A garden-tool brand wants a robotic lawn mower with all wheels driven, for owners of large, steep and uneven gardens where two-wheel-drive robots slip. A contract manufacturer will build it under the brand's name, so it must assemble repeatably from documented parts.

It must find its way without a buried wire, turn on the spot without tearing the turf, and stop cutting when it is lifted, bumped or stopped by hand. One person must be able to carry it. Owners wash it with a hose and leave it outdoors all season. Blades must be replaceable at home.

It returns to the brand's existing dock. This has two charging contacts at 25 mm centres, about 158 mm above the ground, and an infrared beacon on the centre line at 138 mm.

The maker has moulding, casting, pressing, machining, finishing and electronics lines, with outside suppliers for forgings, extrusions, rubber, springs, motors and standard parts.

| Need | Target or limit |
|---|---|
| Yearly volume | 30,000 |
| Length × width × height | at most 760 × 580 × 310 mm |
| Mass | at most 21 kg |
| Cutting width | at least 350 mm |
| Cutting height, set by the mower itself | at least 30 to 60 mm |
| Slope | 70 % |
| Travel speed | at least 0.5 m/s |
| Uneven ground | all wheels down with one front wheel 30 mm above the other |
| Supply | 21.6 V nominal |
| Running time | 3.1 h at a mean draw of 82 W |
| Push on the front | 180 N |
| Water | IPX6 |
| Safety | IEC 60335-2-107 |

**Design reasoning**

**What the slope and the ground ask**

I aim for 18.6 kg, or 182 N. On a 70 % slope (35°) the pull is 182 × sin 35° = 105 N. With wheels of 88 mm radius that is 2.3 N·m at each of four wheels, or 4.6 N·m at each rear wheel if the front pair unloads. I therefore rate every wheel at 5 N·m, with 10 N·m peak. Brakes may bring 21 kg and so 5.2 N·m, plus rolling resistance: the motors' heat on a long climb must be worked out, or their rating raised. For strength I put the whole weight on one wheel and double it for a drop: 365 N, which the axles have yet to be checked for.

**Turning without tearing turf**

Steered front wheels are the first idea. To turn about the middle of the rear axle, with a 430 mm wheelbase, they must swing 68°. A 68 mm wide wheel then reaches 94 mm inward of its centre, through the space for its own suspension, and needs a steering drive.

I fix all four wheels in direction, run the two sides at different speeds, and let the front wheels slide sideways on rollers. Each front wheel has two rows of eight rubber rollers, staggered by half a pitch so that one row covers the other's gaps. The rear wheels have lugged rubber tyres, which resist sliding sideways. On a cross slope the motors must keep the nose from swinging downhill.

**A motor in each wheel**

Motors in the body would need shafts or belts through a moving front axle. Hub motors need only a cable. A 76 mm motor driving directly would have to give 5 N·m. A planetary stage of 21, 36 and 93 teeth cuts that to 5 / 4.43 = 1.13 N·m before losses. At 0.6 m/s the wheel turns at 65 rpm, so 5 N·m takes 34 W from a 50 W motor.

Three acetal planets share the load, about 45 N per mesh. On 8 mm wide teeth of module 0.8 that is roughly 18 MPa, and twice that at the peak. They run quietly against the steel sun and ring, but their life in reversed bending needs testing. The drum runs on a 608 and a 6002 bearing on a fixed stainless shaft.

**Keeping four wheels down**

A rocking front beam would follow the ground, but it doesn't move when the mower is picked up. Two sprung arms do, so a magnet in each can also report lifting. They swing from 6° down to 13° up, giving 50 mm of travel at the wheel.

Each spring pushes with 45 N when the arm is level. It acts 82 mm from the pivot and the wheel 151 mm, which leaves about 24 N at the wheel. A steel brace inside the nose ties the two spring towers together. The rear axle is one rigid aluminium beam on five screws.

**Two discs abreast**

One 350 mm disc between the axles would leave 12 mm to each axle tunnel for wall, guard and play, and a wider one would need a longer mower. Two discs with blade circles of 199 mm, set 202 mm apart, cut 400 mm.

Side by side they leave a strip of 3 mm uncut. Overlapping them by 9 mm at the same total width means staggering them by about 70 mm, which brings the blades within about 3 mm of a wheel. Regaining that clearance would use up the permitted length. The strip stays open: the next pass must run offset to cut it, which a mowing test must show.

Each disc has six pivoting blades, hardened and ground, which swing back when they hit something. A 165 W motor at 3,000 rpm gives 0.53 N·m without gears. A cast shield travels with each disc. Its hem hangs 5 mm below the blades on the outer side, and its ribs shed the motor's heat.

**Setting the height**

Tilting the deck would cut unevenly, so both motors hang on one 3 mm steel carrier, sliding on two 12 mm rods. A Tr8 × 2 screw moves it 45 mm. Its thread angle is about 5°, which holds without a brake only while friction stays above about 0.09; under the discs' vibration that must be tested, or a brake added. The moving weight is about 22 N against a rated lift of 100 N.

**Bumper**

At 0.6 m/s the mower carries ½ × 18.6 × 0.6² = 3.3 J. The bumper has 10 mm of travel. After 4 mm it meets four polyurethane buffers, which absorb about 2.9 J when squeezed by 6 mm; two springs take part of the rest. Hall switches see its magnets move. A 4 mm steel tongue carries the beam.

**Materials at 30,000 a year**

This volume pays for moulds and dies:

- Shell, chassis and visible covers are ASA, for sunlight. Their walls are mostly 2 to 3 mm with draft, and slides form the side openings.
- Wheel carriers, discs and the bumper beam are glass-filled nylon, for stiffness.
- The side guards are polypropylene, which takes knocks.
- Axles, wheel hubs and motor housings are die-cast A380, machined only at seats, spigots, bores and threads.
- Flat load-bearing parts are stamped steel.

Bearings, seals, motor cores, lift drive, battery, sensors and connectors are bought.

**Finding the way, power and water**

A stereo camera, satellite receiver, inertial sensor and three ultrasonic sensors replace the wire. The inertial sensor isn't in the model yet; the main board must carry it. The 21.6 V, 15 Ah pack holds 324 Wh, and 324 / 82 = 3.95 h when new. Its 5 Ah cells cost more than 4 Ah ones of the same size, but those would give 259 Wh and 3.16 h, only 2 % in hand, which an ageing pack would miss.

The drive and main boards sit in a gasketed bay, with sealed plugs through its lid. The shell squeezes a foam cord from 3 to 2 mm in the chassis rim. Rain in the stop button's well leaves by two pipes through the chassis floor.

Each wheel's wiring passes through its hollow shaft and along the axle, then up through a grommet. Slack at the arms and lift allows movement. A separate stop line brakes the wheels and discs and stops the lift without software.

**Building and servicing it**

Grommets, lamps and lift switches go into the chassis first, then the side and tail panels, the lift with its cutter motors, the boards and the battery. The shell follows, fixed by eleven screws from below. Springs, axles and finished wheels come next, then bumper, undercovers, guards, shields and discs; the camera and key are last.

Each blade comes off with one screw. The battery needs the shell raised, which also frees the two front springs; the leads have loops for 140 mm of lift.

**Check against the brief**

| Target | Verdict |
|---|---|
| Volume | The processes suit 30,000 a year; line hours to be worked out, above all for 960,000 rollers |
| Size | Met: 690 × 513 × 273 mm, within 760 × 580 × 310 |
| Mass | 18.6 of 21 kg without brakes; met only if all four add at most 2.4 kg |
| Cutting width | Met: 400 mm, less the 3 mm strip, over 350 |
| Cutting height | Met: 25 to 70 mm spans 30 to 60 |
| 70 % slope | Missed: after a stop the mower can creep down; torque for a long climb isn't shown; grip on wet grass to be tested |
| Speed | Met: 0.6 m/s, above 0.5 |
| Uneven ground | Not shown: under 1 mm of travel is left at the lower wheel, before tolerances; the arms' lower stops must move down and their springs be longer; its grip to be tested |
| Supply | Met: 21.6 V |
| Running time | 3.95 h calculated without brakes; mean draw to be tested with them |
| 180 N push | To be tested, above all at the bumper's ends |
| IPX6 | To be tested |
| IEC 60335-2-107 | To be tested |
| Dock | Met: contacts 25 mm apart at 158 mm, infrared window at 138 mm; the brand has yet to confirm 25.2 V for charging |
| Turning without turf damage | To be tested |
| Finding its way without a wire | To be tested |
| Stopping when lifted, bumped or by hand | Missed for a lift by the tail or one side: the rear axle needs lift sensing too, which the model lacks. The rest is to be tested; the controllers stop the blades whenever both arms hang, on any slope. A steep climb unloads the arms too, but if it were excepted, lifting the mower there wouldn't stop them. Steep banks are therefore cut only on the way down, since across them the front rollers hold nothing sideways |
| Carrying by one person | 18.6 kg before brakes, with a grip on each side; the grips' welds to be tested |
| Changing blades at home | Met: one screw each |
| A season outdoors | To be tested |

Standing on a steep bank is missed: after a stop the motors are only shorted, and the mower can creep down. Each wheel motor needs a spring-applied brake that holds at least 5.2 N·m at the wheel without power, or 5.2 / 4.43 = 1.17 N·m at the rotor. It costs room, weight and current. Its place in the hub has to be worked out, and it must be tested against the nose's swing on a cross slope too. The deck doesn't float over humps; the lift must raise it there, which needs trials. About 56 mm of grass stays uncut beside a wall, which the brand has yet to judge. With the front wheels 30 mm apart in height, the lower one carries little beyond its own weight.

The model that follows doesn't have these brakes yet, nor the rear lift sensing, the inertial sensor and the arms' longer travel, and I won't release it before all are in. For 3.1 h the pack leaves 324 / 3.1 − 82 = 22.5 W to hold all four brakes open when new. After losing a fifth it leaves 1.6 W, which is too little for them and all that 4 Ah cells would leave from the start. The brakes' draw must be measured, and the pack replaced once it falls short of 3.1 h.

design.py (build123d, millimetres) builds the pieces and their assembly, and ends with product, the parts list, where each made piece names the folder of its shop programs. Its other words: bodies: what moves as one, the first standing still; joins: how the copies of a body hold; joints: a tree, each at 0 in the pose drawn; stops: copies that meet at the end of a range; couples: gears, screws, belts and cables; rolls: how it runs on the floor; springs: their two ends; cables: drawn only; order: each copy with the way it comes from, and how far; show: about six seconds of the product at work; along: threaded on before the wire is fixed; slings: cloth or cord fast to two bodies; bends: pressed aside as the other moves; yearly: how many are made in a year; spec: the ratings, loads, sizes and flows of such a product; drives: what moves each axis. Part 1 of 4:

FILE: design.py
"""All-wheel-drive robotic lawn mower: four geared hub motors, two cutting discs on a powered lift."""
import math
from functools import cache

from build123d import *


ADD, CUT, KEEP = Mode.ADD, Mode.SUBTRACT, Mode.INTERSECT
SIDES = (1, -1)

# Running gear
WHEELBASE = 430
WHEEL_R = 88
FRONT_FACE, REAR_FACE = 212, 220  # centre line to the trim rings

# Body
WALL = 3
FLOOR_Z = 65
BODY_DRAFT = 1
PLAN_Z = 135  # height at which PLAN holds
FLANK_X = 237
PLAN = [(43.5, -99, 22), (73, 62, 30), (FLANK_X, 136, 38), (FLANK_X, 309, 5), (76, 354, 15), (47, 528, 12)]  # x, y, corner radius
RIM = [(-170, 99.5, 0), (66, 144, 80), (142, 129, 110), (309, 164, 0), (466, 213, 0), (620, 213, 0)]  # y, z, radius: where shell and chassis meet
SEAM = [(43, -98.5, 22), (73, 62, 30), (FLANK_X, 136, 38), (FLANK_X + 0.5, 309, 60), (232, 352.5, 8), (64, 465, 10), (49, 530, 10)]  # the rim, from above
CORD, CORD_INSET, CORD_GAP = (2, 3), 1.1, 2  # foam cord in a rebate of the rim, squeezed by a third
LIP_INSET, LIP_DEPTH = (3.4, 4.5), 1.7  # the shell's lip, inside the cord
NOSE_TIP_Y, TAIL_Y = -100, 534
NOSE_SIDE = (45, -99, 113, 0.2, 0.15)  # x, y, z of a point on it; growth of x along y; lean

# Control net of the shell's skin, left half. The nose: y and crown height. Then rows from the crown down to the rim.
NOSE_ROWS = [(-150, 92), (-120, 108.5), (-90, 125), (-58, 142), (-24, 159.5), (10, 175.5)]
SKIN_ROWS = [
    [(22, 42, 190), (54, 42, 187.5), (62, 42, 185.5), (63.5, 42, 177), (64.5, 42, 171), (65, 41, 165), (66, 40, 158), (68.5, 38, 140)],
    [(22, 72, 202.5), (55, 72, 200), (64, 72, 198), (65.5, 74, 188), (66.5, 76, 182), (67.5, 74, 174), (69, 68, 164), (73, 62, 144)],
    [(22, 100, 212), (56, 100, 209), (65, 102, 206.5), (68, 106, 196), (76, 107, 192), (85, 98, 180), (92, 82, 163), (97, 72.5, 142)],
    [(22, 130, 220), (56, 130, 217), (65, 132, 214), (71, 136, 206), (92, 136, 202), (120, 120, 184), (140, 104, 160), (146, 95, 137)],
    [(22, 160, 227), (56, 160, 223.5), (66, 160, 220.5), (75, 162, 215), (112, 160, 206), (162, 142, 182), (195, 130, 155), (203, 120.5, 133)],
    [(22, 185, 232), (56, 185, 228.5), (67, 185, 226), (79, 185, 222), (124, 182, 209), (186, 163, 181), (227, 145, 152), (239, 135, 130)],
    [(22, 212, 236.5), (56, 212, 233.5), (68, 212, 231), (83, 212, 228), (132, 208, 214), (197, 194, 186), (229, 179, 159), (238, 175, 136)],
    [(22, 255, 242.5), (56, 255, 240), (69, 255, 238), (86, 255, 235), (137, 252, 222), (200, 246, 195), (228, 240, 172), (238, 240, 149)],
    [(22, 310, 247), (56, 310, 244.5), (69, 310, 243), (86, 310, 240), (138, 310, 227), (200, 310, 203), (226, 310, 186), (238, 310, 164)],
    [(22, 370, 248), (56, 370, 246), (69, 370, 245), (86, 370, 243), (138, 370, 232), (198, 370, 213), (221, 370, 201), (234, 370, 183)],
    [(22, 440, 247), (56, 440, 246), (69, 440, 245), (86, 440, 244), (138, 440, 236), (194, 440, 222), (216, 440, 212), (229, 440, 194)],
    [(22, 520, 245), (56, 520, 244), (69, 520, 243), (86, 520, 242), (138, 520, 236), (190, 520, 224), (210, 520, 214), (223, 520, 196)],
    [(22, 600, 243), (56, 600, 242), (69, 600, 241), (86, 600, 240), (138, 600, 234), (186, 600, 222), (204, 600, 212), (217, 600, 194)]]
SKIN_BASE_Z = 40

# Facets of the rear deck, each by three of its corners
DECK_FACET = [(69, 387, 243), (208, 318, 203), (60, 456, 231)]
TAIL_FACET = [(-69, 387, 244), (69, 387, 244), (0, 528, 227)]
WING_FACET = [(60, 456, 232), (205, 373, 183), (68, 467, 212)]
TIP_FACET = [(234, 354, 177), (204, 374, 183), (221, 350, 196)]
TAIL_SIDE_FACET = [(59, 456, 231), (67, 466, 212), (49, TAIL_Y, 212)]
TAIL_END_FACET = [(-40, TAIL_Y - 2, 213), (0, TAIL_Y - 6, 226), (40, TAIL_Y - 2, 213)]

# What sits on the shell
CAMERA_SEAT = Plane((0, 80, 201)).rotated((13, 0, 0))
CAMERA_FOOT = [(20, 87, 5), (26, 75, 4), (47, 75, 7), (47, 179, 9)]
CAMERA_SCREWS = [(36, 84, 208), (38, 169, 227.5)]  # x, y, z under the head
CAMERA_Y, CAMERA_WAIST, CAMERA_Z, LENS_X = 88, 143, 249, 43
CAMERA_FACE = [(27, 231, 10), (57, 240, 8), (57, 260, 8), (26, 268.5, 110)]  # x, z, radius
CAMERA_NECK_SCREWS, CAMERA_PEG = [(14, 112), (14, 132)], 4.4  # they go into pegs that locate the head
CAMERA_LEAD, CAMERA_LEAD_D, CAMERA_SPRUE = (0, 122), 13.4, (0, 101)  # the hole passes the lead's plug
CAMERA_PORT, CAMERA_PORT_Z, PORT_D = (0, 104), 208.5, 10  # a sealed socket in the shell, under the camera's base
CAMERA_COVER_SCREWS, CAMERA_CLIP = [(15, 258.5)], (55.5, 95, 127, 250)  # x, z; the recess for a clip of the cap: x, from y, to y, z
VISION_SCREWS, VISION_GAP = [(27, 0)], 13
PROCESSOR, PROCESSOR_AT, HEAT_PAD_T = (28, 20, 3), (0, 1), 1.4
SONARS = [((0, 42, 200), (0, -1, 0.09)), ((112, 177, 212), (0.9, -0.42, 0.09)), ((-112, 177, 212), (-0.9, -0.42, 0.09))]  # face centre, line of sight
SONAR_D, SONAR_HOLE_D, SONAR_FLARE = 15.5, 18, 27
RAIN_PINS, RAIN_Z = [(4.5, 241)], 237
KEYPAD = [(26, 271, 10), (33, 290, 6), (63, 289, 15), (63, 323, 15), (32, 323, 13), (24, 301, 8)]
KEYPAD_Z = 241
KEYS = [(46, 307), (10, 286)]
KEY_BOARD_Z, KEY_BOARD_SCREWS = 219, [(30, 275), (58, 345)]
STOP_Y, STOP_Z, STOP_TRAVEL, STOP_HEIGHT, STOP_WALL = 357, 238, 4, 16, 2.2
STOP_CAP = [(20, -36, 4), (47, 10, 4), (34, 35, 4)]
STOP_STEMS, STOP_STEM_D, STOP_STEM_LENGTH = [(20, 3)], 7, 17
STOP_POST_LENGTH, STOP_POST_D, STOP_SENSOR_R = 11, 8, 6.7  # the post carries the magnet, in a closed well between two Hall sensors
STOP_DRAINS, DRAIN_Z = [(43.3, STOP_Y + 10)], (208, 216)  # the shell's spouts end in pipes of the chassis, which lead the rain to the ground
SHELL_SPRUE = (0, 341, 247)
LENS = [(309, 167.2, 1.5), (364, 184.4, 1), (345, 190, 1.5), (311.5, 188, 1.5)]  # y, z, radius
LENS_LEDGE, LENS_TOP = (1.2, 1.6), (223, 20)  # the ledge along y and z; x of the top edge, and the slope of its face
SHELL_SCREWS = [(0, -45, 131), (48, 62, 178), (214, 156, 143), (184, 335, 186), (90, 396, 212), (41, 503, 207)]  # x, y, z of the joint
WING_SCREWS = SHELL_SCREWS[3:5]

# Chassis
CHIN = [(-20, -99, 106), (20, -99, 106), (0, -62, FLOOR_Z)]
TAIL_RAMP = [(-20, 528, 113), (20, 528, 113), (0, 478, FLOOR_Z)]
RECESS, RECESS_Z = [(70, 84, 30), (208, 146, 70), (208, 296, 60), (66, 336, 30)], 96
TUNNEL_HALF, TUNNEL_Z = 28, 116  # the axles lie in two cross tunnels
FLANK_WINDOW, FLANK_AT = [(-65, -25, 10), (59, -21, 10), (59, 48, 8), (-65, 16, 11)], (240, 100)  # about y, z
TAIL_WINDOW, TAIL_PANEL_Z = [(27, -37, 4), (27, 37, 4)], 163
FLANK_RIM, TAIL_RIM = 2.6, 1.2  # the panels' rims stand in their windows
SKIRT_Z, TAIL_COVER_Z = 53, 55
SKIRT_SCREWS = [(31, -44), (26, 52)]
TAIL_COVER_SCREWS = [(46, 385), (33, 468)]
TAIL_COVER_WEEPS = [(36, 425)]
LAMP, LAMP_AT, AERIAL, AERIAL_AT = (10, 16, 5), (213, 336), (60, 14, 1), (-140, 368)  # on the wings
GUARD_X, GUARD_SCREWS = 256.5, [(217, 186), (217, 236), (217, 286)]
BAY, BAY_Z = [(122, 258, 8), (122, 304, 8), (88, 329, 8)], 136  # sealed bay for the boards
BAY_SCREWS = [(55, 256.2), (123.8, 283), (55, 330.8)]
DRIVE_BOARD_Z, DRIVE_BOARD_SCREWS = 109, [(111, 297), (0, 283), (80, 317)]
MAIN_BOARD_Z, MAIN_BOARD_SCREWS = 126, [(66, 319), (84, 297), (0, 317)]
# The boards' headers pass through the lid, and their flanges seal against its gasket
POWER_PLUG, BAY_PLUG, COAX_PLUG, HEADER_FLANGE = (22, 10, 1.5), (14, 8, 1.5), (8, 8, 3.9), 2.5  # width, depth, corner radius
DRIVE_PLUGS = [(x, 270) for x in range(-98, 99, 28)]  # rear right, right cutter, front right, battery, lift, front left, left cutter, rear left
MAIN_PLUGS = [(x, 303) for x in (-70, -50, -30, 10, 30, 50, 70)]  # tail, lamps, bumper, arms, keypad, home switch, camera
COAX_PLUGS = [(-10, 303), (-78, 286)]  # satellite antenna, radio aerial
BAY_PORTS = [(DRIVE_PLUGS, POWER_PLUG), (MAIN_PLUGS, BAY_PLUG), (COAX_PLUGS, COAX_PLUG)]
VENT, VENT_D, BOARD_LINK = (98, 297), 8, (42, 317)
GASKET_T, GASKET_GAP, GASKET_HOLE = 3, 2, 6.2  # closed-cell EPDM foam, squeezed by a third
BATTERY, BATTERY_Y, BATTERY_Z = (72, 142, 76), 416, 128  # 6S3P pack of 21700 cells
CRADLE_TIE_X, CRADLE_GUSSET = 14, 10  # two ribs under the pack tie its end stops to the axle's tunnel, and gussets back the stops
STRAP_SCREWS, STRAP_Z, STRAP_T = [(49, 411)], 133, 1.2
PILOT = {2.9: 2.35, 3.5: 2.85, 4.2: 3.4}  # holes for thread-forming screws
SWITCH = (12, 5, 6)  # every sealed Hall switch but the lift's

# Axles, about the wheel's centre height
ARM_HALF, ARM_TOP, ARM_FOOT = 15, 15, -5
PIVOT_X, PIVOT_Z, SWING = 20, 4, (-6, 13)  # 50 of travel at the wheel
PIVOT_SCREWS, PIVOT_WEB_Z = [(37.5, 20.5), (37.5, -20.5)], TUNNEL_Z - WHEEL_R - 3.5
ARM_MAGNET_AT, ARM_MAGNET = (47.5, 2), (10, 3)  # x, z in the arm's rear side
LIFT_SWITCH_AT = (ARM_MAGNET_AT[0], 20.4, 88)  # its foot, in a well of the chassis
CLAMP_X, CLAMP_LENGTH = 97, 38  # middle of the front clamp
CLAMP_SCREWS, CLAMP_CAP_T = [(10, 12.5), (10, -12.5)], 5.5
REAR_OUT = REAR_FACE - FRONT_FACE
REAR_AXLE_SCREWS = [(0, 0), (32, 19.5), (32, -19.5)]  # five; the four in the ears take the wheels' torque
FRONT_LEAD_X, REAR_LEAD_X, LEAD_SLOT = 33, 47, 11  # holes and slots pass the motor's plug
BOOT_X, BOOT_WALL = 52, 1.4
TOWER = Plane((CLAMP_X, -7.5, 155)).rotated((20, 0, 0))  # left spring tower
TOWER_SCREWS, SEAT_WALL = [-24, 33], 4.2  # along the bracket; the shell's thickness there
BRACE_T, BRACE_Z, BRACE_OVER = 2, -15.5, (7, 5.5)  # thickness, height along the tower, and reach past and above its screws
BRACE_NOTCH = (12, 6)  # from the fold, and past the screw
SPRING_TOP, SPRING_FOOT = (0, 0, 21), (5, -4.5, -47)  # in the tower; the foot stands out and forward, and swings in as the wheel rises
SPRING_LENGTH = math.dist(SPRING_TOP, SPRING_FOOT)
TOWER_MOUTH_Z, TOWER_MOUTH_D, TOWER_FLARE = -19, 26, 5.5  # the bore widens downward, so that the spring can swing

# Hub motor and wheel: z points outward, from the trim ring
GRIP, SLIP = 0.005, 0.01  # on the radius of a bearing's seat: the ring that turns under the load is pressed, the other slides
SHAFT_D, STUB_D, SHAFT_END = 15, 14, -134
SHAFT_FLAT, FLAT_LENGTH = 5.5, 30  # between two shoulders, which key the wheel to its clamp
HUB_WASHER, CUTTER_WASHER = (15.2, 19, 0.6), (17, 21.5, 0.6)  # wave washers: bore, outside, fitted height
DRUM_R, DRUM_END, FLANGE_Z, COVER_Z = 44, -14, -65.5, -72
BOLT_R, BOLT_ANGLE = 48.6, 11.25
CAP_SCREW_R = 34
MODULE, SUN_TEETH, PLANET_TEETH, RING_TEETH = 0.8, 21, 36, 93
PLANET_R = MODULE * (SUN_TEETH + PLANET_TEETH) / 2
GEAR_Z, GEAR_WIDTH, BACKLASH = -36, 8, 0.12
ROLLERS, ROLLER_R, ROLLER_LENGTH, ROLLER_PIN = 8, 72, 40, (5, 54)
ROWS = [(-59, 0), (-23, 180 / ROLLERS)]  # z, phase
OMNI_T = 6.5
TYRE_Z, TYRE_BORE_R, TYRE_BASE_R, LUGS = (-80, -4), 74, 81, 10
TYRE_STRETCH = 1.6  # over the rim

# Cutters: z from the blades, which are drawn at their highest
CUT_HEIGHTS = (25, 70)
STROKE = CUT_HEIGHTS[0] - CUT_HEIGHTS[1]
DISC_X, DISC_Y, DISC_R = 101, 215, 82.5
BLADES, BLADE_R, BLADE = 6, 72, (36, 18, 0.6)
BLADE_HOLES = (9, 18)  # from the inner end
DISC_SCREW_R = 12.5
CAN_FOOT, CAN_TOP, CAN_SCREW_R, CAN_LEAD_R = 23, 98, 34, 18.6
SHIELD_R, SHIELD_Z, SHIELD_ANGLE, SHIELD_SCREW_R = 104, (-5, 17), 50, 21.5  # z of its hem and of its roof
CARRIER_Z, CARRIER_T = CUT_HEIGHTS[1] + CAN_TOP + 4, 3
ROD_X, ROD_D, BUSH_D, BUSH_SCREW, NUT_SCREW, LEAD = 42, 12, 18, 14, 9.5, 2
ROD_FOOT_Z, ROD_BOSS_Z = RECESS_Z - 5, RECESS_Z + WALL + 4
BRIDGE_Z, BRIDGE_T = CARRIER_Z + CARRIER_T + 8, 2.5
STAY_WIDTH, STAY_ANGLE, STAY_KNEE = 16, 40, -12  # the bridge's two stays slope forward to the deck
STAY_SCREWS, STAY_Z, CLINCH_HOLE = [(ROD_X, 98)], RECESS_Z + WALL + 3, 5.4
LIFT_MOTOR_SCREW, HOME_AT, HOME_D = 10, (20, 13), 8

# Bumper: z points forward, y up
BUMPER = Plane((0, -128, 96)).rotated((90, 0, 0))
BUMPER_TRAVEL = 10
BEAM_FRONT, BEAM_BACK, BEAM_RIBS = -WALL - BUMPER_TRAVEL, -33, [8, 2, -4, -10, -16]
BUMPER_SCREWS, BUMPER_POSTS, BUMPER_SENSORS = [(55, -6), (160, -4)], [(88, -4)], [(70, -4)]
BUMPER_SEAT, BUMPER_POST_END, BUMPER_MAGNET = -27, -41, (8, 5)
BUFFERS, BUFFER, BUFFER_SEAT = [(42, -4), (128, -4)], (16, 12), BEAM_FRONT - 6  # squeezed by half, the four take 2.9 of the mower's 3.3 J
BUMPER_SWITCH_Z = BEAM_FRONT - 1  # it sees 16 mT released, and 45 after 4.4 of travel
TONGUE_Z, TONGUE_T, TONGUE_HALF = 96, 4, 33
TONGUE_SCREWS, BEAM_BOLTS, BUMPER_LEAD = [(24, -78), (24, -66)], [(24, -13.5)], (0, -73)


# ---------------------------------------------------------------- Sketches and features

def tan(angle):
    return math.tan(math.radians(angle))


def polar(r, angle):
    return r * math.cos(math.radians(angle)), r * math.sin(math.radians(angle))


def turn(x, y, angle):
    return polar(math.hypot(x, y), math.degrees(math.atan2(y, x)) + angle)


def both(half):
    """A whole outline from its +x half."""
    return [*half, *((-p[0], *p[1:]) for p in reversed(half) if p[0])]


def oblong(x0, x1, y0, y1, r=0):
    return [(x0, y0, r), (x1, y0, r), (x1, y1, r), (x0, y1, r)]


def centred(at, width, height, r=0):
    return oblong(at[0] - width / 2, at[0] + width / 2, at[1] - height / 2, at[1] + height / 2, r)


def outline(points, grow=0.0, z=0.0):
    """A sketch through corners (x, y, radius), set outward by grow."""
    p = [Vector(q[0], q[1], z) for q in points]
    sense = math.copysign(1, sum(a.X * b.Y - b.X * a.Y for a, b in zip(p, p[1:] + p[:1])))
    corners = []
    for k, q in enumerate(points):
        a, b = (p[k] - p[k - 1]).normalized(), (p[(k + 1) % len(p)] - p[k]).normalized()
        turn = math.atan2(a.cross(b).Z, a.dot(b))
        at = p[k] + Vector(a.Y + b.Y, -a.X - b.X) * (sense * grow / (1 + a.dot(b)))
        if len(q) < 3 or not q[2]:
            corners.append([at])
            continue
        r = max(q[2] + grow * math.copysign(1, turn * sense), 0.3)
        reach = r * math.tan(abs(turn) / 2)
        corners.append([at - a * reach, at + (b - a).normalized() * (r / math.cos(turn / 2) - r), at + b * reach])
    edges = []
    for c, d in zip(corners, corners[1:] + corners[:1]):
        edges += [Edge.make_three_point_arc(*c)] if len(c) == 3 else []
        edges.append(Edge.make_line(c[-1], d[0]))
    return Face(Wire(edges))


def pad(points, z0, z1, draft=0.0, mode=ADD, grow=0.0, on=Plane.XY):
    """An outline at z0, carried to z1; it narrows on the way by its draft."""
    start = on * outline(points, grow, z0)
    if not draft:
        return extrude(start, abs(z1 - z0), dir=on.z_dir * math.copysign(1, z1 - z0), mode=mode)
    return loft([start, on * outline(points, grow - abs(z1 - z0) * tan(draft), z1)], ruled=True, mode=mode)


def pattern(points, z0, z1, planes, draft=0.0, mode=ADD):
    """The same pad on each of these planes."""
    with BuildPart(mode=Mode.PRIVATE) as one:
        pad(points, z0, z1, draft)
    return add([on.location * one.part for on in planes], mode=mode)


def posts(places, d, z0, z1, draft=0.0, mode=ADD, on=Plane.XY):
    """Round bosses or holes of diameter d at z0, carried to z1."""
    h, end, way = abs(z1 - z0), d / 2 - abs(z1 - z0) * tan(draft), on.z_dir * math.copysign(1, z1 - z0)
    planes = [Plane(on.from_local_coords((x, y, z0)), x_dir=on.x_dir, z_dir=way) for x, y in places]
    solids = [Solid.make_cone(d / 2, end, h, p) if draft else Solid.make_cylinder(d / 2, h, p) for p in planes]
    return add(solids, mode=mode)


def pilots(places, screw, z0, z1, mode=ADD):
    """Cored holes for thread-forming screws of this size, from their mouths at z0."""
    return posts(places, PILOT[screw], z0, z1, 0.55, mode)


def turned(points, mode=ADD, on=Plane.XY):
    """A section of (radius, z, corner radius), revolved about z."""
    return revolve(Plane(on.origin, x_dir=on.x_dir, z_dir=-on.y_dir) * outline(points), Axis(on.origin, on.z_dir), mode=mode)


def ring(r0, r1, z0, z1, mode=ADD):
    return turned(oblong(r0, r1, z0, z1), mode)


def circle_of(r, count, start=0.0):
    return [polar(r, start + k * 360 / count) for k in range(count)]


def around(count, start=0.0):
    """Planes turned about z, for a polar pattern."""
    return [Plane.XY.rotated((0, 0, start + k * 360 / count)) for k in range(count)]


def paired(places):
    return [(s * x, y) for x, y in places for s in (SIDES if x else (1,))]


def facet(corners, inset=0.0, side=1):
    """The plane through three corners, facing up, set inward by inset."""
    a, b, c = (Vector(side * x, y, z) for x, y, z in corners)
    normal = (b - a).cross(c - a).normalized()
    normal *= math.copysign(1, normal.Z)
    return Plane(a - normal * inset, z_dir=normal)


def beyond(*planes):
    """The room in front of all these planes."""
    room = Solid.make_box(1400, 1400, 700, Plane((-700, -500, -200)))
    for plane in planes:
        room = room.split(plane, Keep.TOP)
    return room


def mirrored(left):
    with BuildPart() as right:
        add(left.mirror(Plane.YZ))
    return right.part


# ---------------------------------------------------------------- Skin of the shell

def nose_x(y, z):
    x0, y0, z0, growth, lean = NOSE_SIDE
    return x0 + growth * (y - y0) - lean * (z - z0)


def refined(points):
    """Twice as many control points for the same cubic curve."""
    out = [points[0]]
    for a, b, c in zip(points, points[1:], points[2:]):
        out += [(a + b) / 2, (a + b * 6 + c) / 8]
    return [*out, (points[-2] + points[-1]) / 2, points[-1]]


@cache
def skin_net():
    nose = [[(14, y, z), (nose_x(y, z) - 9, y, z - 2), *((nose_x(y, z - down), y, z - down) for down in (4, 11, 16, 21, 26, 36))] for y, z in NOSE_ROWS]
    rows = []
    for row in nose + SKIN_ROWS:
        *crown, shoulder, rim = map(Vector, row)
        half = [*crown, shoulder, *(rim + (shoulder - rim) * f for f in (0.3, -0.4, -1))]
        half.append(Vector(half[-1].X + 3, half[-1].Y, SKIN_BASE_Z))
        rows.append(refined([*(Vector(-p.X, p.Y, p.Z) for p in reversed(half)), *half]))
    columns = [refined(refined(list(column))) for column in zip(*rows)]
    return [list(row) for row in zip(*columns)]


@cache
def skin(inset=0.0):
    """The smooth body under the shell's skin, or under a face that lies inset below it."""
    net, sections = skin_net(), []
    for i, row in enumerate(net):
        poles = []
        for j, p in enumerate(row):
            across = row[min(j + 1, len(row) - 1)] - row[max(j - 1, 0)]
            along = net[min(i + 1, len(net) - 1)][j] - net[max(i - 1, 0)][j]
            q = p - across.cross(along).normalized() * inset
            poles.append(Vector(q.X, q.Y if 0 < i < len(net) - 1 else p.Y, q.Z if 0 < j < len(row) - 1 else p.Z))
        spans = len(poles) - 3
        curve = Edge.make_bspline(poles, [0, 0, 0, *range(spans + 1), spans, spans, spans], 3)
        sections.append(Wire([curve, Edge.make_line(poles[-1], poles[0])]))
    return Solid.make_loft(sections)


@cache
def under_rim(lift=0.0):
    """All that lies below the joint between shell and chassis."""
    with BuildPart() as room:
        pad([*((y, z + lift, r) for y, z, r in RIM), (RIM[-1][0], -20), (RIM[0][0], -20)], -320, 320, on=Plane.YZ)
    return room.part


def along_rim(inset, low, high):
    """A layer inside the seam, between two heights over the rim."""
    with BuildPart() as layer:
        pad(both(SEAM), 90, 240, grow=-inset)
        add(under_rim(high), mode=KEEP)
        add(under_rim(low), mode=CUT)
    return layer.part


def make_rim_seal():
    (width, height), spare = CORD, (CORD[1] - CORD_GAP) / 2
    with BuildPart() as cord:
        add(along_rim(CORD_INSET, spare - height, spare))
        pad(both(SEAM), 90, 240, mode=CUT, grow=-CORD_INSET - width)
    return cord.part


# ---------------------------------------------------------------- Shell and what sits on it

def sonar_plane(k):
    at, sight = SONARS[k]
    return Plane(at, x_dir=Vector(0, 0, 1).cross(Vector(sight)), z_dir=sight)


def nose_seat(inset=0.0, side=1):
    """The flat on the nose's side that a suspension bracket bears on."""
    return facet([(nose_x(y, z), y, z) for y, z in ((0, 130), (40, 130), (0, 170))], 0.5 + inset, side)


def tower_screws(side=1):
    """Planes on the nose's seat at the bracket's screws, facing out."""
    seat = nose_seat()
    spots = [seat.intersect(Axis(TOWER.from_local_coords((0, y, -4.5)), (1, 0, 0))) for y in TOWER_SCREWS]
    return [Plane((side * p.X, p.Y, p.Z), z_dir=nose_seat(0, side).z_dir) for p in spots]


STOP_WELL_Z = STOP_Z - STOP_POST_LENGTH - STOP_TRAVEL - 0.4


def stop_stems():
    return [(x, STOP_Y + y) for x, y in paired(STOP_STEMS)]


def skin_edges(body, where):
    """The edges of the smooth skin whose middles lie there."""
    face = body.faces().filter_by(GeomType.BSPLINE).sort_by(SortBy.AREA)[-1]
    return [edge for edge in face.edges() if where(edge @ 0.5)]


@cache
def shell_body(inset=0.0):
    """The shell as a full body, or the room that lies inset inside it."""
    with BuildPart() as body:
        add(skin(inset))
        add([beyond(facet(TAIL_FACET, inset))], mode=CUT)
        add([beyond(facet(TAIL_END_FACET, inset))], mode=CUT)
        for s in SIDES:
            add(beyond(facet(DECK_FACET, inset, s)), mode=CUT)
            add(beyond(facet(WING_FACET, inset, s), facet(TAIL_SIDE_FACET, inset, s)), mode=CUT)
            add(beyond(facet(TIP_FACET, inset, s), Plane((s * 150, 0, 0), z_dir=(s, 0, 0))), mode=CUT)
            seat = [nose_seat(inset, s), Plane((0, 36 if inset else 46, 0), z_dir=(0, -1, 0.01))]
            add(beyond(*seat, *([] if inset else [TOWER.offset(-9.3)])), mode=CUT)
        # Rounded tip of the nose
        pad(both([(43, NOSE_TIP_Y - 2, 27), (100, 10, 0), (300, 20, 0), (300, 640, 0)]), 108, 275, 7, KEEP, -inset)
        # Hoods and scoops of the ultrasonic sensors
        for k in range(len(SONARS)):
            on, drop = sonar_plane(k), 0 if k else 3
            hood = [outline([(-30, -24), (30, -24), (0, 28, 14)], -inset, -inset), outline([(-34, -24), (34, -24), (0, 26 - drop, 17)], -inset, -50)]
            loft([on * face for face in hood], ruled=True)
            scoop = [outline([(-46, 30), (0, -21, 14), (46, 30)], inset, -inset), outline([(-75, 22), (0, -30, 22), (75, 22)], inset, 64)]
            loft([on * face for face in scoop], ruled=True, mode=CUT)
        if not inset:
            fillet(skin_edges(body, lambda p: p.Y < NOSE_TIP_Y + 5 and p.Z > 110), 4)
            fillet(skin_edges(body, lambda p: 100 < abs(p.X) < 200 and p.Y > 300 and p.Z > 200), 20)
            for k in range(len(SONARS)):
                seen = sonar_plane(k).to_local_coords
                fillet(skin_edges(body, lambda p: seen(p).length < 45 and seen(p).Z < -1), 6)
                fillet(skin_edges(body, lambda p: seen(p).length < 45 and seen(p).Z > 1), 8)
        # Seats for the camera, rain sensor, keypad and stop button
        add(camera_prism(0.8 + inset, -3) & beyond(CAMERA_SEAT.offset(-inset)), mode=CUT)
        y = RAIN_PINS[0][1]
        pad(both([(7, y - 7, 2), (12, y, 2), (7, y + 7, 2)]), RAIN_Z - inset, 250, -20, CUT, inset)
        pad(both(KEYPAD), KEYPAD_Z - inset, 255, -3, CUT, inset)
        pad([(x, STOP_Y + y, r) for x, y, r in both(STOP_CAP)], STOP_Z - STOP_TRAVEL - inset, 260, -10, CUT, inset + 0.6)
        pad([(x, STOP_Y + y, r) for x, y, r in both([(42, 4, 4), *STOP_CAP[1:]])], STOP_Z + 1.5 - inset, 252, -45, CUT, 0.4 * inset + 0.6)  # room for the fingers
    return body.part


def camera_prism(grow, draft):
    with BuildPart() as prism:
        pad(both(CAMERA_FOOT), 190, 245, draft, grow=grow)
    return prism.part


def lens_window(side=1, grow=0.0):
    """Its top slopes, so that the lens has no feather edge."""
    (edge, slope), ends = LENS_TOP, (208, 270)
    rims = [[*LENS[:2], *((y, z + (x - edge) * tan(slope), r) for y, z, r in LENS[2:])] for x in ends]
    with BuildPart() as window:
        loft([Plane.YZ * outline(rim, grow + (x - ends[0]) * tan(1), side * x) for rim, x in zip(rims, ends)], ruled=True)
    return window.part


@cache
def lens_seat(side=1, grow=0.0):
    """The lens's window, with a ledge halfway through the wall along its front and lower edges."""
    with BuildPart() as seat:
        add(lens_window(side, grow))
        add(shell_body(WALL / 2), mode=CUT)
        add(lens_window(side, grow) & Pos(0, *LENS_LEDGE) * lens_window(side, grow))
    return seat.part


@cache
def shell_wall():
    with BuildPart() as room:
        pad(both(SEAM), 100, 260, 0.5, grow=-LIP_INSET[1])
        add(shell_body(WALL), mode=KEEP)
        for s in SIDES:  # pads for the strut brace
            add(beyond(nose_seat(SEAT_WALL, s), Plane((0, 36, 0), z_dir=(0, -1, 0.01)), Plane((0, -38, 0), z_dir=(0, 1, 0.01))), mode=CUT)
    with BuildPart() as wall:
        add(shell_body())
        add(under_rim(), mode=CUT)
        add(along_rim(LIP_INSET[0], -LIP_DEPTH, 0))
        add(room.part, mode=CUT)
    return wall.part


def shell_openings():
    """What passes through the shell from above, or is cored from there."""
    with BuildPart() as holes:
        posts([CAMERA_PORT], PORT_D, CAMERA_PORT_Z - WALL, CAMERA_PORT_Z + 1)
        posts(paired(RAIN_PINS), 2.95, RAIN_Z - 10, RAIN_Z + 1)
        posts(paired(KEYS), 11, KEYPAD_Z - 5, KEYPAD_Z + 1, -2)
        posts(stop_stems(), STOP_STEM_D, STOP_Z - STOP_STEM_LENGTH - 1, STOP_Z + 8, -0.6)
        posts([(0, STOP_Y)], STOP_POST_D + 0.6, STOP_WELL_Z, STOP_Z + 8, -0.6)
        posts(paired(STOP_DRAINS), 3.6, DRAIN_Z[0], STOP_Z, -0.6)
        for x, y, z in CAMERA_SCREWS:
            pilots(paired([(x, y)]), 3.5, z, z - 17)
    return holes.part


def flared_holes():
    """For the sonars and the brackets' screws. They flare outward, so that slides can leave them along x or y"""
    holes = [(sonar_plane(k), SONAR_HOLE_D, SONAR_FLARE, WALL) for k in range(len(SONARS))] + [(on, 4.5, 16, SEAT_WALL) for s in SIDES for on in tower_screws(s)]
    return [Solid.make_cone(d / 2 - 0.2 * tan(flare), d / 2 + (t + 0.2) * tan(flare), t + 0.4, on.offset(-t - 0.2)) for on, d, flare, t in holes]


def make_shell():
    with BuildPart() as bosses:
        for x, y, z in SHELL_SCREWS:
            posts(paired([(x, y)]), 8.6, z, z + 45, -1)
        posts(paired(KEY_BOARD_SCREWS), 6.2, KEY_BOARD_Z + 1.6, 250, -1)
        for x, y, z in CAMERA_SCREWS:
            posts(paired([(x, y)]), 7.2, z - 19, z, -1)
        posts(stop_stems(), 12, STOP_Z - STOP_STEM_LENGTH, 240, -1)
        posts([(0, STOP_Y)], STOP_POST_D + 3, STOP_WELL_Z - 1.2, 240, -0.6)
        posts(paired(STOP_DRAINS), 7.2, DRAIN_Z[0], 240, -0.6)
        posts(paired(RAIN_PINS), 6.5, RAIN_Z - 7, 240, -1)
        add(shell_body(WALL / 2), mode=KEEP)
    with BuildPart() as shell:
        add(shell_wall())
        add(bosses.part)
        posts(stop_stems(), 10.2, STOP_Z - STOP_TRAVEL, STOP_Z + 7, 1)  # guides for the stop cap
        posts([(0, STOP_Y)], STOP_POST_D + 4.4, STOP_Z - STOP_TRAVEL, STOP_Z + 7, 1)  # keeps rain out of the magnet's well
        posts([CAMERA_PORT], 18.6, CAMERA_PORT_Z, CAMERA_PORT_Z - 4.4, -3)
        posts([CAMERA_PORT], 14, CAMERA_PORT_Z - WALL, CAMERA_PORT_Z - 9, -3, CUT)
        posts([SHELL_SPRUE[:2]], 5.6, STOP_Z - STOP_TRAVEL, SHELL_SPRUE[2], 2)  # what is left of the sprue, under the stop cap
        for x, y, z in SHELL_SCREWS:
            pilots(paired([(x, y)]), 4.2, z, z + 14, mode=CUT)
        pilots(paired(KEY_BOARD_SCREWS), 2.9, KEY_BOARD_Z, KEY_BOARD_Z + 20, mode=CUT)
        add(shell_openings(), mode=CUT)
        add([lens_seat(s) for s in SIDES], mode=CUT)
        add(flared_holes(), mode=CUT)
    return shell.part


@cache
def make_left_lens():
    with BuildPart() as lens:
        add(shell_wall())
        add(lens_seat(1, -0.1), mode=KEEP)
    return lens.part


def make_right_lens():
    return mirrored(make_left_lens())


def make_sonar_sleeve():
    r, neck = SONAR_D / 2 - 0.2, SONAR_HOLE_D / 2 + 0.2
    with BuildPart() as sleeve:
        turned([(r, -8), (neck - 0.6, -8), (neck, -6), (neck, -WALL), (neck + WALL * tan(SONAR_FLARE), 0), (11.2, 0), (11.2, 2, 1), (r, 2)])
    return sleeve.part


ELECTRODE = [(0, -11), (1.2, -11), (1.5, -10.5), (1.5, 0), (2.6, 0), (2.6, 1.2), (2.3, 1.75), (1.7, 2), (0, 2)]


def make_rain_electrode():
    with BuildPart() as pin:
        turned(ELECTRODE)
    return pin.part


def make_keypad():
    with BuildPart() as keypad:
        add(skin())
        pad(both(KEYPAD), KEYPAD_Z, 255, 1, KEEP, -0.15)
        posts(paired(KEYS[:1]), 18, KEYPAD_Z + 1, KEYPAD_Z + 4.6, 20)
        pad(oblong(-21, 21, KEYS[1][1] - 8.5, KEYS[1][1] + 8.5, 8), KEYPAD_Z + 1, KEYPAD_Z + 5.2, 20)
        pad(oblong(-0.5, 0.5, KEYS[1][1] - 9, KEYS[1][1] + 9), KEYPAD_Z + 4.6, KEYPAD_Z + 6, mode=CUT)
        posts(paired(KEYS), 13.5, KEYPAD_Z, KEYPAD_Z + 3, 5, CUT)  # leaves each key a web to flex
        posts(paired(KEYS), 6, KEYPAD_Z + 3, KEY_BOARD_Z + 6.85, 2)  # plungers, 0.2 over the switches
    return keypad.part


def make_stop_cap():
    wall, shoulder, top = STOP_WALL, 10, STOP_HEIGHT
    with BuildPart() as cap:
        for inset, mode in ((0, ADD), (wall, CUT)):
            steps = ((0, 0), (-0.4, shoulder - inset / 2), (-7 + inset / 2, top - inset))
            loft([outline([(x, y, r + 6) for x, y, r in both(STOP_CAP)], grow - inset, z) for grow, z in steps], ruled=True, mode=mode)
        posts(paired(STOP_STEMS), STOP_STEM_D - 0.3, -STOP_STEM_LENGTH, top - wall, -0.5)
        pilots(paired(STOP_STEMS), 3.5, -STOP_STEM_LENGTH, top - wall - 1.6, mode=CUT)
        posts([(0, 0)], STOP_POST_D, -STOP_POST_LENGTH, top - wall, -0.5)
        posts([(0, 0)], 6.1, -STOP_POST_LENGTH, 3 - STOP_POST_LENGTH, mode=CUT)
        posts([(0, 0)], 5, 3 - STOP_POST_LENGTH, top - wall, 0.6, CUT)
    return cap.part


# ---------------------------------------------------------------- Camera

NECK = oblong(-29, 29, CAMERA_Y + 1, 153, 6)
HEAD_Z, CAMERA_EAVE = CAMERA_FACE[0][1], CAMERA_FACE[2][1]


def neck_room():
    with BuildPart() as room:
        pad(NECK, 195, HEAD_Z - 2.5, 5, grow=-2)
        posts(paired(CAMERA_NECK_SCREWS), 11, HEAD_Z, HEAD_Z - CAMERA_PEG - 2.5, 3, CUT)
    return room.part


def make_camera_base():
    with BuildPart() as fins:
        for x, _ in paired([(31.5 + 4.2 * k, 0) for k in range(4)]):
            for y0, y1 in ((93, 134), (137, 161)):
                pad(oblong(x - 1.3, x + 1.3, y0, y1), 202 + (y0 - 90) * tan(13), 235 + (y0 - 90) * tan(13) / 2, 1.5)
        add([beyond(facet([(s * 31, 100, 218), (s * 45, 100, 211.5), (s * 31, 160, 230)])) for s in SIDES], mode=CUT)
        add(beyond(facet([(-9, 93, 207.5), (9, 93, 207.5), (0, 103, 219)])), mode=CUT)
    with BuildPart() as base:
        add(camera_prism(1, 2))
        add(beyond(CAMERA_SEAT.offset(2.8)), mode=CUT)
        add(fins.part)
        pad(NECK, 195, HEAD_Z, 5, grow=0.5)
        for x, y, z in CAMERA_SCREWS:
            posts(paired([(x, y)]), 10, z, z - 9, -3)
        add(beyond(CAMERA_SEAT), mode=KEEP)
        add(neck_room(), mode=CUT)
        for x, y, z in CAMERA_SCREWS:
            posts(paired([(x, y)]), 3.9, z, z - 9, -2, CUT)
        posts(paired(CAMERA_NECK_SCREWS), 6.8, HEAD_Z, HEAD_Z - CAMERA_PEG, 2, CUT)
        posts(paired(CAMERA_NECK_SCREWS), 3.3, HEAD_Z - CAMERA_PEG, HEAD_Z - CAMERA_PEG - 3, -3, CUT)
        posts([CAMERA_LEAD], CAMERA_LEAD_D, HEAD_Z, HEAD_Z - 3, -3, CUT)
    return base.part


CAMERA_END, CAMERA_BEZEL, COVER_PEG = 163, 2.2, 2
CHIN_TAB = both([(21, HEAD_Z + 0.6), (16, HEAD_Z + 5)])
HEAT_WALL_Y = CAMERA_Y + VISION_GAP + 1.6 + PROCESSOR[2] + HEAT_PAD_T


def camera_head(grow=0.0, front=CAMERA_Y):
    """The head as a full body, from its face back to its tapered end."""
    waist = [(26.5, HEAD_Z, 10), (56, 240.8, 8), (56, 259.2, 8), (26, 267.7, 110)]
    end = [(17, HEAD_Z + 5, 6), (30, 241, 6), (30, 259, 6), (15, 264.5, 40)]
    rows = ((CAMERA_FACE, front), (waist, CAMERA_WAIST), (end, CAMERA_END + grow))
    with BuildPart() as head:
        loft([Plane.XZ * outline(both(points), grow, -y) for points, y in rows], ruled=True)
    return head.part


def camera_floor_holes():
    with BuildPart() as holes:
        posts([CAMERA_LEAD], CAMERA_LEAD_D + 0.4, HEAD_Z, HEAD_Z + 7, 1)
        posts([CAMERA_LEAD], CAMERA_LEAD_D + 5.4, HEAD_Z, HEAD_Z + 0.9, 10)  # squeezes the grommet's flange by a quarter
        posts([CAMERA_SPRUE], 8, HEAD_Z, HEAD_Z + 0.6, 20)  # clears the scar of the base's gate
    return holes.part


def clip_recess(side):
    x, y0, y1, z = CAMERA_CLIP
    with BuildPart() as recess:
        pad(oblong(y0, y1, z, CAMERA_EAVE + 4, 1.5), side * x, side * 100, -3, on=Plane.YZ)
    return recess.part


@cache
def camera_casting():
    """A sleeve with a wall across its middle, which leads the processor's heat down to the finned base."""
    floor, *sides, crown = CAMERA_FACE
    room, wall = both([(floor[0], HEAD_Z + 1, floor[2]), *((x - 1, z, r) for x, z, r in sides), crown]), HEAT_WALL_Y + WALL
    (x0, z0, _), (x1, z1, _) = CAMERA_FACE[:2]
    with BuildPart() as hollow:
        pad(room, -CAMERA_Y, -wall, 1, grow=-2.5, on=Plane.XZ)
        pad(room, -CAMERA_WAIST, -wall, 0.6, grow=-2.9, on=Plane.XZ)
        pad(centred((0, CAMERA_Z), PROCESSOR[0], 44), -HEAT_WALL_Y, -wall, mode=CUT, on=Plane.XZ)
        pad(CHIN_TAB, -CAMERA_Y, -wall, -1, CUT, on=Plane.XZ)
        for x, z in paired(CAMERA_COVER_SCREWS):
            pad(oblong(x - 1.4, x + 1.4, z, z + 10), -wall, -CAMERA_WAIST, 0.6, CUT, on=Plane.XZ)
    with BuildPart() as bezel:
        pad(both(CAMERA_FACE), -CAMERA_Y, CAMERA_BEZEL - CAMERA_Y, 3, on=Plane.XZ)
        pad(both(CAMERA_FACE), -CAMERA_Y, CAMERA_BEZEL - CAMERA_Y, -3, CUT, -1.3, Plane.XZ)
        pad(CHIN_TAB, -CAMERA_Y, CAMERA_BEZEL - CAMERA_Y, 3, on=Plane.XZ)
    with BuildPart() as body:
        add(camera_head())
        add(beyond(Plane.XZ.offset(-CAMERA_WAIST)), mode=KEEP)
        for x, _ in paired([(33 + 3.4 * k, 0) for k in range(6)]):  # fins
            z = z0 + (abs(x) - x0) * (z1 - z0) / (x1 - x0)
            pad(oblong(x - 0.9, x + 0.9, CAMERA_Y + 3, CAMERA_WAIST - 8), z + 1.6, z - 1.8, 3)
        add(hollow.part, mode=CUT)
        add(bezel.part)
        posts(paired(CAMERA_COVER_SCREWS), 7.2, -wall, -CAMERA_WAIST - COVER_PEG, 0.6, on=Plane.XZ)
        posts(paired(CAMERA_NECK_SCREWS), 6.4, HEAD_Z, HEAD_Z - CAMERA_PEG, 2)
        add([camera_floor_holes(), *map(clip_recess, SIDES)], mode=CUT)
    return body.part


CAMERA_THREAD = 6.5


def make_camera_body():
    with BuildPart() as body:
        add(camera_casting())
        posts(paired(CAMERA_NECK_SCREWS), 3, HEAD_Z - CAMERA_PEG, HEAD_Z + 6, mode=CUT)
        for x, z in paired(CAMERA_COVER_SCREWS):
            tapped(3, 0, CAMERA_THREAD, Plane((x, CAMERA_WAIST + COVER_PEG, z), z_dir=(0, -1, 0)))
    return body.part


COVER_SCREW_Y = CAMERA_WAIST + COVER_PEG + 2.5

def make_camera_cover():
    screws = paired(CAMERA_COVER_SCREWS)
    with BuildPart() as wells:
        posts(screws, 9.6, -CAMERA_WAIST, -CAMERA_END, -1, on=Plane.XZ)
        add(camera_head(-1), mode=KEEP)
    with BuildPart() as cover:
        add(camera_head())
        add(camera_head(-2.2), mode=CUT)
        add(beyond(Plane.XZ.offset(-CAMERA_WAIST)), mode=CUT)
        add(wells.part)
        posts(screws, 6.8, -CAMERA_WAIST, -CAMERA_WAIST - COVER_PEG, 2, CUT, Plane.XZ)
        posts(screws, 3.3, -CAMERA_WAIST, -COVER_SCREW_Y, 1, CUT, Plane.XZ)
        posts(screws, 6.2, -COVER_SCREW_Y, -CAMERA_END, -1, CUT, Plane.XZ)
        pad(oblong(-10, 10, 244, 258, 2), -CAMERA_END, 0.8 - CAMERA_END, 5, CUT, on=Plane.XZ)
    return cover.part


def make_camera_cap():
    wall, eave, (x, y0, y1, z) = 2, CAMERA_EAVE, CAMERA_CLIP
    with BuildPart() as cap:
        add(camera_head(wall, CAMERA_Y - 4))
        loft([Plane.XZ * outline(both(half), 0, -y) for half, y in (([(34, 262), (24, 269.5)], 92), ([(22, 262), (11, 273)], 148))], ruled=True)
        pad(oblong(-70, 70, 70, 160), eave, 280, 1, KEEP)
        pad(both([(14, 152, 2), (23, 164, 0)]), eave, 280, -1, CUT)
        for s in SIDES:  # the clips' shoulders
            pad(oblong(s * (x - 6), s * (x + 2.1), y0 + 1, y1 - 3), eave, eave + 2.4, 35)
        add(camera_head(), mode=CUT)
        pad(both(CAMERA_FACE), -CAMERA_Y, -70, mode=CUT, on=Plane.XZ)
        for s in SIDES:
            pad(oblong(s * (x + 0.1), s * (x + 2.1), y0 + 1, y1 - 3), eave, z + 2, 1)
    return cap.part


def make_camera_window():
    """z points forward from its seat in the head's bezel."""
    face = [(x, z - CAMERA_Z, r) for x, z, r in both(CAMERA_FACE)]
    with BuildPart() as window:
        pad(face, 0, CAMERA_BEZEL, 2, grow=-1.45)
        pad([(x, z - CAMERA_Z) for x, z in CHIN_TAB], 0, CAMERA_BEZEL, -2, CUT, 0.15)
        posts(paired([(LENS_X, 0)]), 20, 2, 3, 20)
        posts(paired(VISION_SCREWS), 6.6, 0, -VISION_GAP, 1)
        pilots(paired(VISION_SCREWS), 2.9, -VISION_GAP, 0, mode=CUT)
        posts(paired([(LENS_X, 0)]), 16.1, 0, 3, mode=CUT)
        pad(oblong(-12, 12, -2, 6, 3.5), 0, 3, mode=CUT)
    return window.part


# ---------------------------------------------------------------- Chassis and covers

@cache
def hull(inset=0.0):
    """The chassis as a full body that runs up past the rim, or the room that lies inset inside it."""
    top = 235
    with BuildPart() as wings:
        pad(both(SEAM), top, 150, 0.5, grow=0.4 - inset)
        add(under_rim(inset - WALL - CORD_GAP), mode=CUT)
        add(beyond(Plane((0, PLAN[3][1] - 4, 0), z_dir=(0, -1, 0))), mode=CUT)
    with BuildPart() as body:
        pad(both(PLAN), top, FLOOR_Z + inset, BODY_DRAFT, grow=(top - PLAN_Z) * tan(BODY_DRAFT) - inset)
        for corners in (CHIN, TAIL_RAMP):
            add(beyond(facet(corners, -inset)), mode=KEEP)
        pad(both(RECESS), FLOOR_Z, RECESS_Z + inset, 3, CUT, inset)
        for y in (0, WHEELBASE):
            pad(oblong(-90, 90, y - TUNNEL_HALF, y + TUNNEL_HALF), FLOOR_Z, TUNNEL_Z + inset, 2, CUT, inset)
        pad(oblong(-TONGUE_HALF - 2, TONGUE_HALF + 2, -120, TONGUE_END + 3, 2), FLOOR_Z, TONGUE_Z + inset, 2, CUT, inset)
        if inset < WALL:
            add(wings.part)
    return body.part


def flank_plane(side=1):
    y, z = FLANK_AT
    x = FLANK_X + (z - PLAN_Z) * tan(BODY_DRAFT)
    return Plane((side * x, y, z), x_dir=(0, side, 0), z_dir=(side, 0, -tan(BODY_DRAFT)))


def tail_plane():
    y = PLAN[-1][1] + (TAIL_PANEL_Z - PLAN_Z) * tan(BODY_DRAFT)
    return Plane((0, y, TAIL_PANEL_Z), x_dir=(-1, 0, 0), z_dir=(0, 1, -tan(BODY_DRAFT)))


def side_windows(reach=1):
    """Openings for the flank panels and the tail panel."""
    windows = []
    for points, on, rim in [*(([(s * x, y, r) for x, y, r in FLANK_WINDOW], flank_plane(s), FLANK_RIM) for s in SIDES), (both(TAIL_WINDOW), tail_plane(), TAIL_RIM)]:
        with BuildPart() as window:
            pad(points, -WALL, reach, -1, grow=rim + 0.15, on=on)
        windows.append(window.part)
    return windows


def tower_foot(screw):
    return screw[2] - 34 if screw in WING_SCREWS else FLOOR_Z


def chassis_wells():
    """What is cored from below: screw wells, pilot holes, the drains, and the ways of cutters and leads."""
    with BuildPart() as wells:
        for x, y, z in SHELL_SCREWS:
            posts(paired([(x, y)]), 10, z - WALL, tower_foot((x, y, z)) - 1, -1)
            posts(paired([(x, y)]), 4.6, z - WALL, z)
        pilots(paired(SKIRT_SCREWS + TAIL_COVER_SCREWS + GUARD_SCREWS), 4.2, FLOOR_Z - 1, FLOOR_Z + 15)
        pilots(paired(TONGUE_SCREWS), 4.2, TONGUE_Z - 1, TONGUE_Z + 15)
        pilots(paired(PIVOT_SCREWS), 3.5, TUNNEL_Z - 1, TUNNEL_Z + 11)
        pilots([(x, WHEELBASE + y) for x, y in paired(REAR_AXLE_SCREWS)], 4.2, WHEEL_R + ARM_TOP - 1, TUNNEL_Z)
        posts(paired([(DISC_X, DISC_Y)]), 60, RECESS_Z - 1, RECESS_Z + 8, 1)
        posts(paired([(ROD_X, DISC_Y)]), 4.5, ROD_FOOT_Z - WALL, ROD_FOOT_Z)
        posts(paired(STAY_SCREWS), 4.5, RECESS_Z, STAY_Z, 1)
        posts(paired(STOP_DRAINS), 8.2, DRAIN_Z[1], FLOOR_Z - 1, -0.5)
        posts(paired([(FRONT_LEAD_X, 0), (REAR_LEAD_X, WHEELBASE)]), PORT_D, TUNNEL_Z, TUNNEL_Z + WALL)
        posts([BUMPER_LEAD], PORT_D, TONGUE_Z, TONGUE_Z + WALL)
    return wells.part


def chassis_bosses():
    """Screw towers, bosses and drain pipes that stand in the tub."""
    with BuildPart() as bosses:
        x, y, z = SHELL_SCREWS[-1]
        for s in SIDES:  # the tail's towers are tied to its walls
            pad(oblong(s * x, s * (x + 14), y - 7.4, y + 7.4), z, FLOOR_Z, -1)
        for x, y, z in SHELL_SCREWS:
            posts(paired([(x, y)]), 15, z, tower_foot((x, y, z)), -1)
            posts(paired([(x, y)]), 12.6, z, z + 2.5, 3)  # a collar, which leads the shell's boss in
            posts(paired([(x, y)]), 8.9, z, z + 2.5, -12, CUT)
        posts(paired(STOP_DRAINS), 12, DRAIN_Z[1], FLOOR_Z, -0.5)
        posts(paired(SKIRT_SCREWS + TAIL_COVER_SCREWS + GUARD_SCREWS), 8.6, FLOOR_Z + 17.5, FLOOR_Z, -1)
        posts(paired(TONGUE_SCREWS), 8.6, TONGUE_Z + 17.5, TONGUE_Z, -1)
        posts(paired(PIVOT_SCREWS), 7.4, TUNNEL_Z + 13, TUNNEL_Z, -1)
        add(hull(1), mode=KEEP)
    return bosses.part


def axle_bosses():
    """What hangs from the tunnels' roofs: the rear axle's bosses, and the wells of the arms' switches."""
    x, y, z = LIFT_SWITCH_AT
    with BuildPart() as bosses:
        posts([(x, WHEELBASE + y) for x, y in paired(REAR_AXLE_SCREWS)], 8.6, WHEEL_R + ARM_TOP, TUNNEL_Z, -1)
        for s in SIDES:
            pad(oblong(s * x - 3.8, s * x + 3.8, y - 4.3, TUNNEL_HALF), z - 1.2, TUNNEL_Z, -0.5)
    return bosses.part


def chassis_sockets():
    """What is cored from above: the sockets of the lift's rods and of the arms' switches."""
    x, y, z = LIFT_SWITCH_AT
    with BuildPart() as sockets:
        posts(paired([(ROD_X, DISC_Y)]), ROD_D + 0.1, ROD_FOOT_Z, ROD_BOSS_Z, -0.5)
        for at in paired([(x, y)]):
            pad(centred(at, SWITCH[1] + 0.2, SWITCH[2] + 0.2), z, TUNNEL_Z + WALL, -0.5)
    return sockets.part


def make_chassis():
    deck, roof = RECESS_Z + WALL, TUNNEL_Z + WALL
    width, length, _ = BATTERY
    with BuildPart() as cradle:  # for the battery
        for y in (BATTERY_Y - 62, WHEELBASE - 10, WHEELBASE + 18):
            foot = FLOOR_Z + WALL if y < WHEELBASE - TUNNEL_HALF else roof
            pad(oblong(-width / 2 - 1, width / 2 + 1, y - 0.9, y + 0.9), BATTERY_Z, foot, -0.5)
        ends, head = [BATTERY_Y + s * (length / 2 + 1.6) for s in SIDES], BATTERY_Z + 14
        for y in ends:
            pad(oblong(-24, 24, y - 0.9, y + 0.9), head, FLOOR_Z, -0.5)
        for x in (CRADLE_TIE_X, -CRADLE_TIE_X):
            pad(oblong(x - 0.9, x + 0.9, *ends), BATTERY_Z, FLOOR_Z, -0.5)
            for y, s in zip(ends, SIDES):
                pad(oblong(x - 0.9, x + 0.9, y, y + s * CRADLE_GUSSET), head, FLOOR_Z, -0.5)
        add(hull(1), mode=KEEP)
    with BuildPart() as bay:
        for at in paired(BAY_SCREWS):  # tie the lid's bosses to the wall
            pad(centred(at, 7, 7), BAY_Z, deck, -0.5)
        pad(both(BAY), BAY_Z, deck, -0.5, KEEP, 1.8)
        pad(both(BAY), deck, BAY_Z, 0.6)
        pad(both(BAY), deck, BAY_Z, -0.6, CUT, -3.2)
        for (left, y), (right, _) in zip(DRIVE_PLUGS, DRIVE_PLUGS[1:]):  # ribs that bear the push of the plugs
            pad(oblong((left + right) / 2 - 0.7, (left + right) / 2 + 0.7, BAY[0][1] + 2, y + 6), DRIVE_BOARD_Z, deck, -0.7)
        posts(paired(BAY_SCREWS), 7.2, BAY_Z, deck, -0.5)
        pilots(paired(BAY_SCREWS), 3.5, BAY_Z, BAY_Z - 28, mode=CUT)
        for places, z in ((DRIVE_BOARD_SCREWS, DRIVE_BOARD_Z), (MAIN_BOARD_SCREWS, MAIN_BOARD_Z)):
            posts(paired(places), 6, z, deck, -0.7)
            pilots(paired(places), 2.9, z, max(deck, z - 22), mode=CUT)
    with BuildPart() as ribs:  # stiffen the deck from the stays' feet past the lift's rods to the bay
        for x, _ in paired([(ROD_X + s * 13, 0) for s in SIDES]):
            pad(oblong(x - 0.8, x + 0.8, RECESS[0][1] + 4, BAY[0][1] + 1.5), deck + 20, deck, -0.6)
        for s in SIDES:
            pad(oblong(s * ROD_X - 13, s * ROD_X + 13, DISC_Y - 1, DISC_Y + 1), ROD_BOSS_Z - 0.5, deck, -1)
    with BuildPart() as nests:  # for the lamps and the aerial
        for at, (x, y, _) in [*((at, LAMP) for at in paired([LAMP_AT])), (AERIAL_AT, AERIAL)]:
            pad(centred(at, x + 3, y + 3, 1), 160, 190)
            pad(centred(at, x + 0.3, y + 0.3), 160, 190, mode=CUT)
        add(along_rim(CORD_INSET, -CORD_GAP, -0.5), mode=KEEP)
    with BuildPart() as chassis:
        add(hull())
        add(hull(WALL), mode=CUT)
        add(under_rim(), mode=KEEP)
        add(along_rim(CORD_INSET, -CORD_GAP, 1), mode=CUT)
        add([chassis_bosses(), axle_bosses()])
        add(cradle.part)
        add(bay.part)
        add(ribs.part)
        add(nests.part)
        # Collars for the cutter bellows, and seats for the lift's rods, stays and screw
        posts(paired([(DISC_X, DISC_Y)]), 65, deck, deck + 5, 1)
        posts(paired([(ROD_X, DISC_Y)]), ROD_D + 6.4, deck, ROD_BOSS_Z, 1)
        posts(paired([(ROD_X, DISC_Y)]), ROD_D + 6.4, RECESS_Z, ROD_FOOT_Z - WALL, 1)
        posts(paired(STAY_SCREWS), 11, deck, STAY_Z, 3)
        add(chassis_sockets(), mode=CUT)
        posts([(0, DISC_Y)], 11, deck, deck + 7, 1)
        posts([(0, DISC_Y)], 5.25, deck, deck + 7, mode=CUT)
        posts(paired(STRAP_SCREWS), 8.6, STRAP_Z, roof, -1)
        pilots(paired(STRAP_SCREWS), 4.2, STRAP_Z, roof, mode=CUT)
        add(chassis_wells(), mode=CUT)
        add(side_windows(), mode=CUT)
    return chassis.part


def flank_pocket(inset=0.0):
    """The hollow of a flank panel: a shallow field, and over it the deep grip."""
    (y0, z0, _), (y1, z1, _), (_, z2, _), (_, z3, _) = FLANK_WINDOW
    with BuildPart() as pocket:
        pad(FLANK_WINDOW, -WALL, -8 - inset, 20, grow=inset - 0.15)
        pad([(y0 + 4, z0 + 32, 3), (y1 - 3, z1 + 30, 7), (y1 - 3, z2 - 4, 6), (y0 + 4, z3 - 2.5, 3)], -WALL, -30 - inset, 3, grow=inset - 0.4)
    return pocket.part


@cache
def make_left_flank():
    with BuildPart() as flank:
        pad(FLANK_WINDOW, -WALL, -WALL - 2.4, 2, grow=FLANK_RIM + 2.9)
        pad(FLANK_WINDOW, -WALL, 0, 2, grow=FLANK_RIM)
        pad(FLANK_WINDOW, -WALL, 0, -20, CUT, -0.15)
        add(flank_pocket(2.4))
        add(flank_pocket(), mode=CUT)
    return flank.part


def make_right_flank():
    return mirrored(make_left_flank())


KEY_AT, PLUG_AT, CONTACT_AT, IR_AT = (-17, 21), (8, 21), (12.5, -4), (0, -25)  # on the tail panel
TAIL_FACE = -WALL
KEY_LENGTH, KEY_MAGNET = 13, 5  # one magnet works the switch, the other is held by its mate in the socket
RECEIVER = (44, 15, 5)
CONTACT = centred((0, -0.5), 22, 13, 1.5)
TAB, TAB_AT = (6.3, 0.8), (8, 13)  # quick-connect tab 6.3 x 0.8: where it bends, and its length


def make_tail_panel():
    back = TAIL_FACE - 2.5
    with BuildPart() as panel:
        pad(both(TAIL_WINDOW), TAIL_FACE, back, 2, grow=TAIL_RIM + 3.4)
        pad(both(TAIL_WINDOW), TAIL_FACE, 0, 1, grow=TAIL_RIM)
        pad(both(TAIL_WINDOW), TAIL_FACE, 0, -2, CUT)
        pad(centred(IR_AT, RECEIVER[0] + 3, RECEIVER[1] + 3, 1.5), back, back - 2, 2)
        pad(centred(IR_AT, RECEIVER[0] + 0.3, RECEIVER[1] + 0.3), back, back - 2, -2, CUT)
        pad(centred(KEY_AT, 14, 25, 3), back, back - KEY_LENGTH, 0.6)
        pad(centred(KEY_AT, 9.4, 20.4, 1.5), TAIL_FACE, TAIL_FACE - KEY_LENGTH - 0.5, 0.5, CUT)
        posts([(KEY_AT[0], KEY_AT[1] - KEY_MAGNET)], 6.1, back - KEY_LENGTH, back - KEY_LENGTH + 1, mode=CUT)
        pad(centred((KEY_AT[0], KEY_AT[1] + KEY_MAGNET), SWITCH[1] + 0.2, SWITCH[0] + 0.2), back - KEY_LENGTH, back - KEY_LENGTH + 1, mode=CUT)
        pad(centred(PLUG_AT, 20, 20, 2), TAIL_FACE, back, mode=CUT)
        pad(centred(IR_AT, 40, 11, 2), TAIL_FACE, back, mode=CUT)
        for x, y in paired([CONTACT_AT]):
            pad(centred((x, y + TAB_AT[0]), TAB[0] + 0.2, 2 * TAB[1] + 0.4), TAIL_FACE, back, mode=CUT)
    return panel.part


def make_charging_contact():
    (width, t), (y, depth) = TAB, TAB_AT
    with BuildPart() as contact:
        pad(CONTACT, 0, t)
        pad([(0, 0), (y, 0, t), (y, -depth), (y + t, -depth), (y + t, t, 2 * t), (0, t)], -width / 2, width / 2, on=Plane.YZ)
    return contact.part


def make_safety_key():
    with BuildPart() as key:
        pad(centred((0, 0), 12, 26, 3), 0, 5, 5)
        pad(centred((0, 0), 9, 20, 1.4), 0, -KEY_LENGTH, 0.5)
        magnets = [(0, s * KEY_MAGNET) for s in SIDES]
        posts(magnets, 6.1, -KEY_LENGTH, 3 - KEY_LENGTH, mode=CUT)
        posts(magnets, 5, 3 - KEY_LENGTH, 2.5, 0.5, CUT)
    return key.part
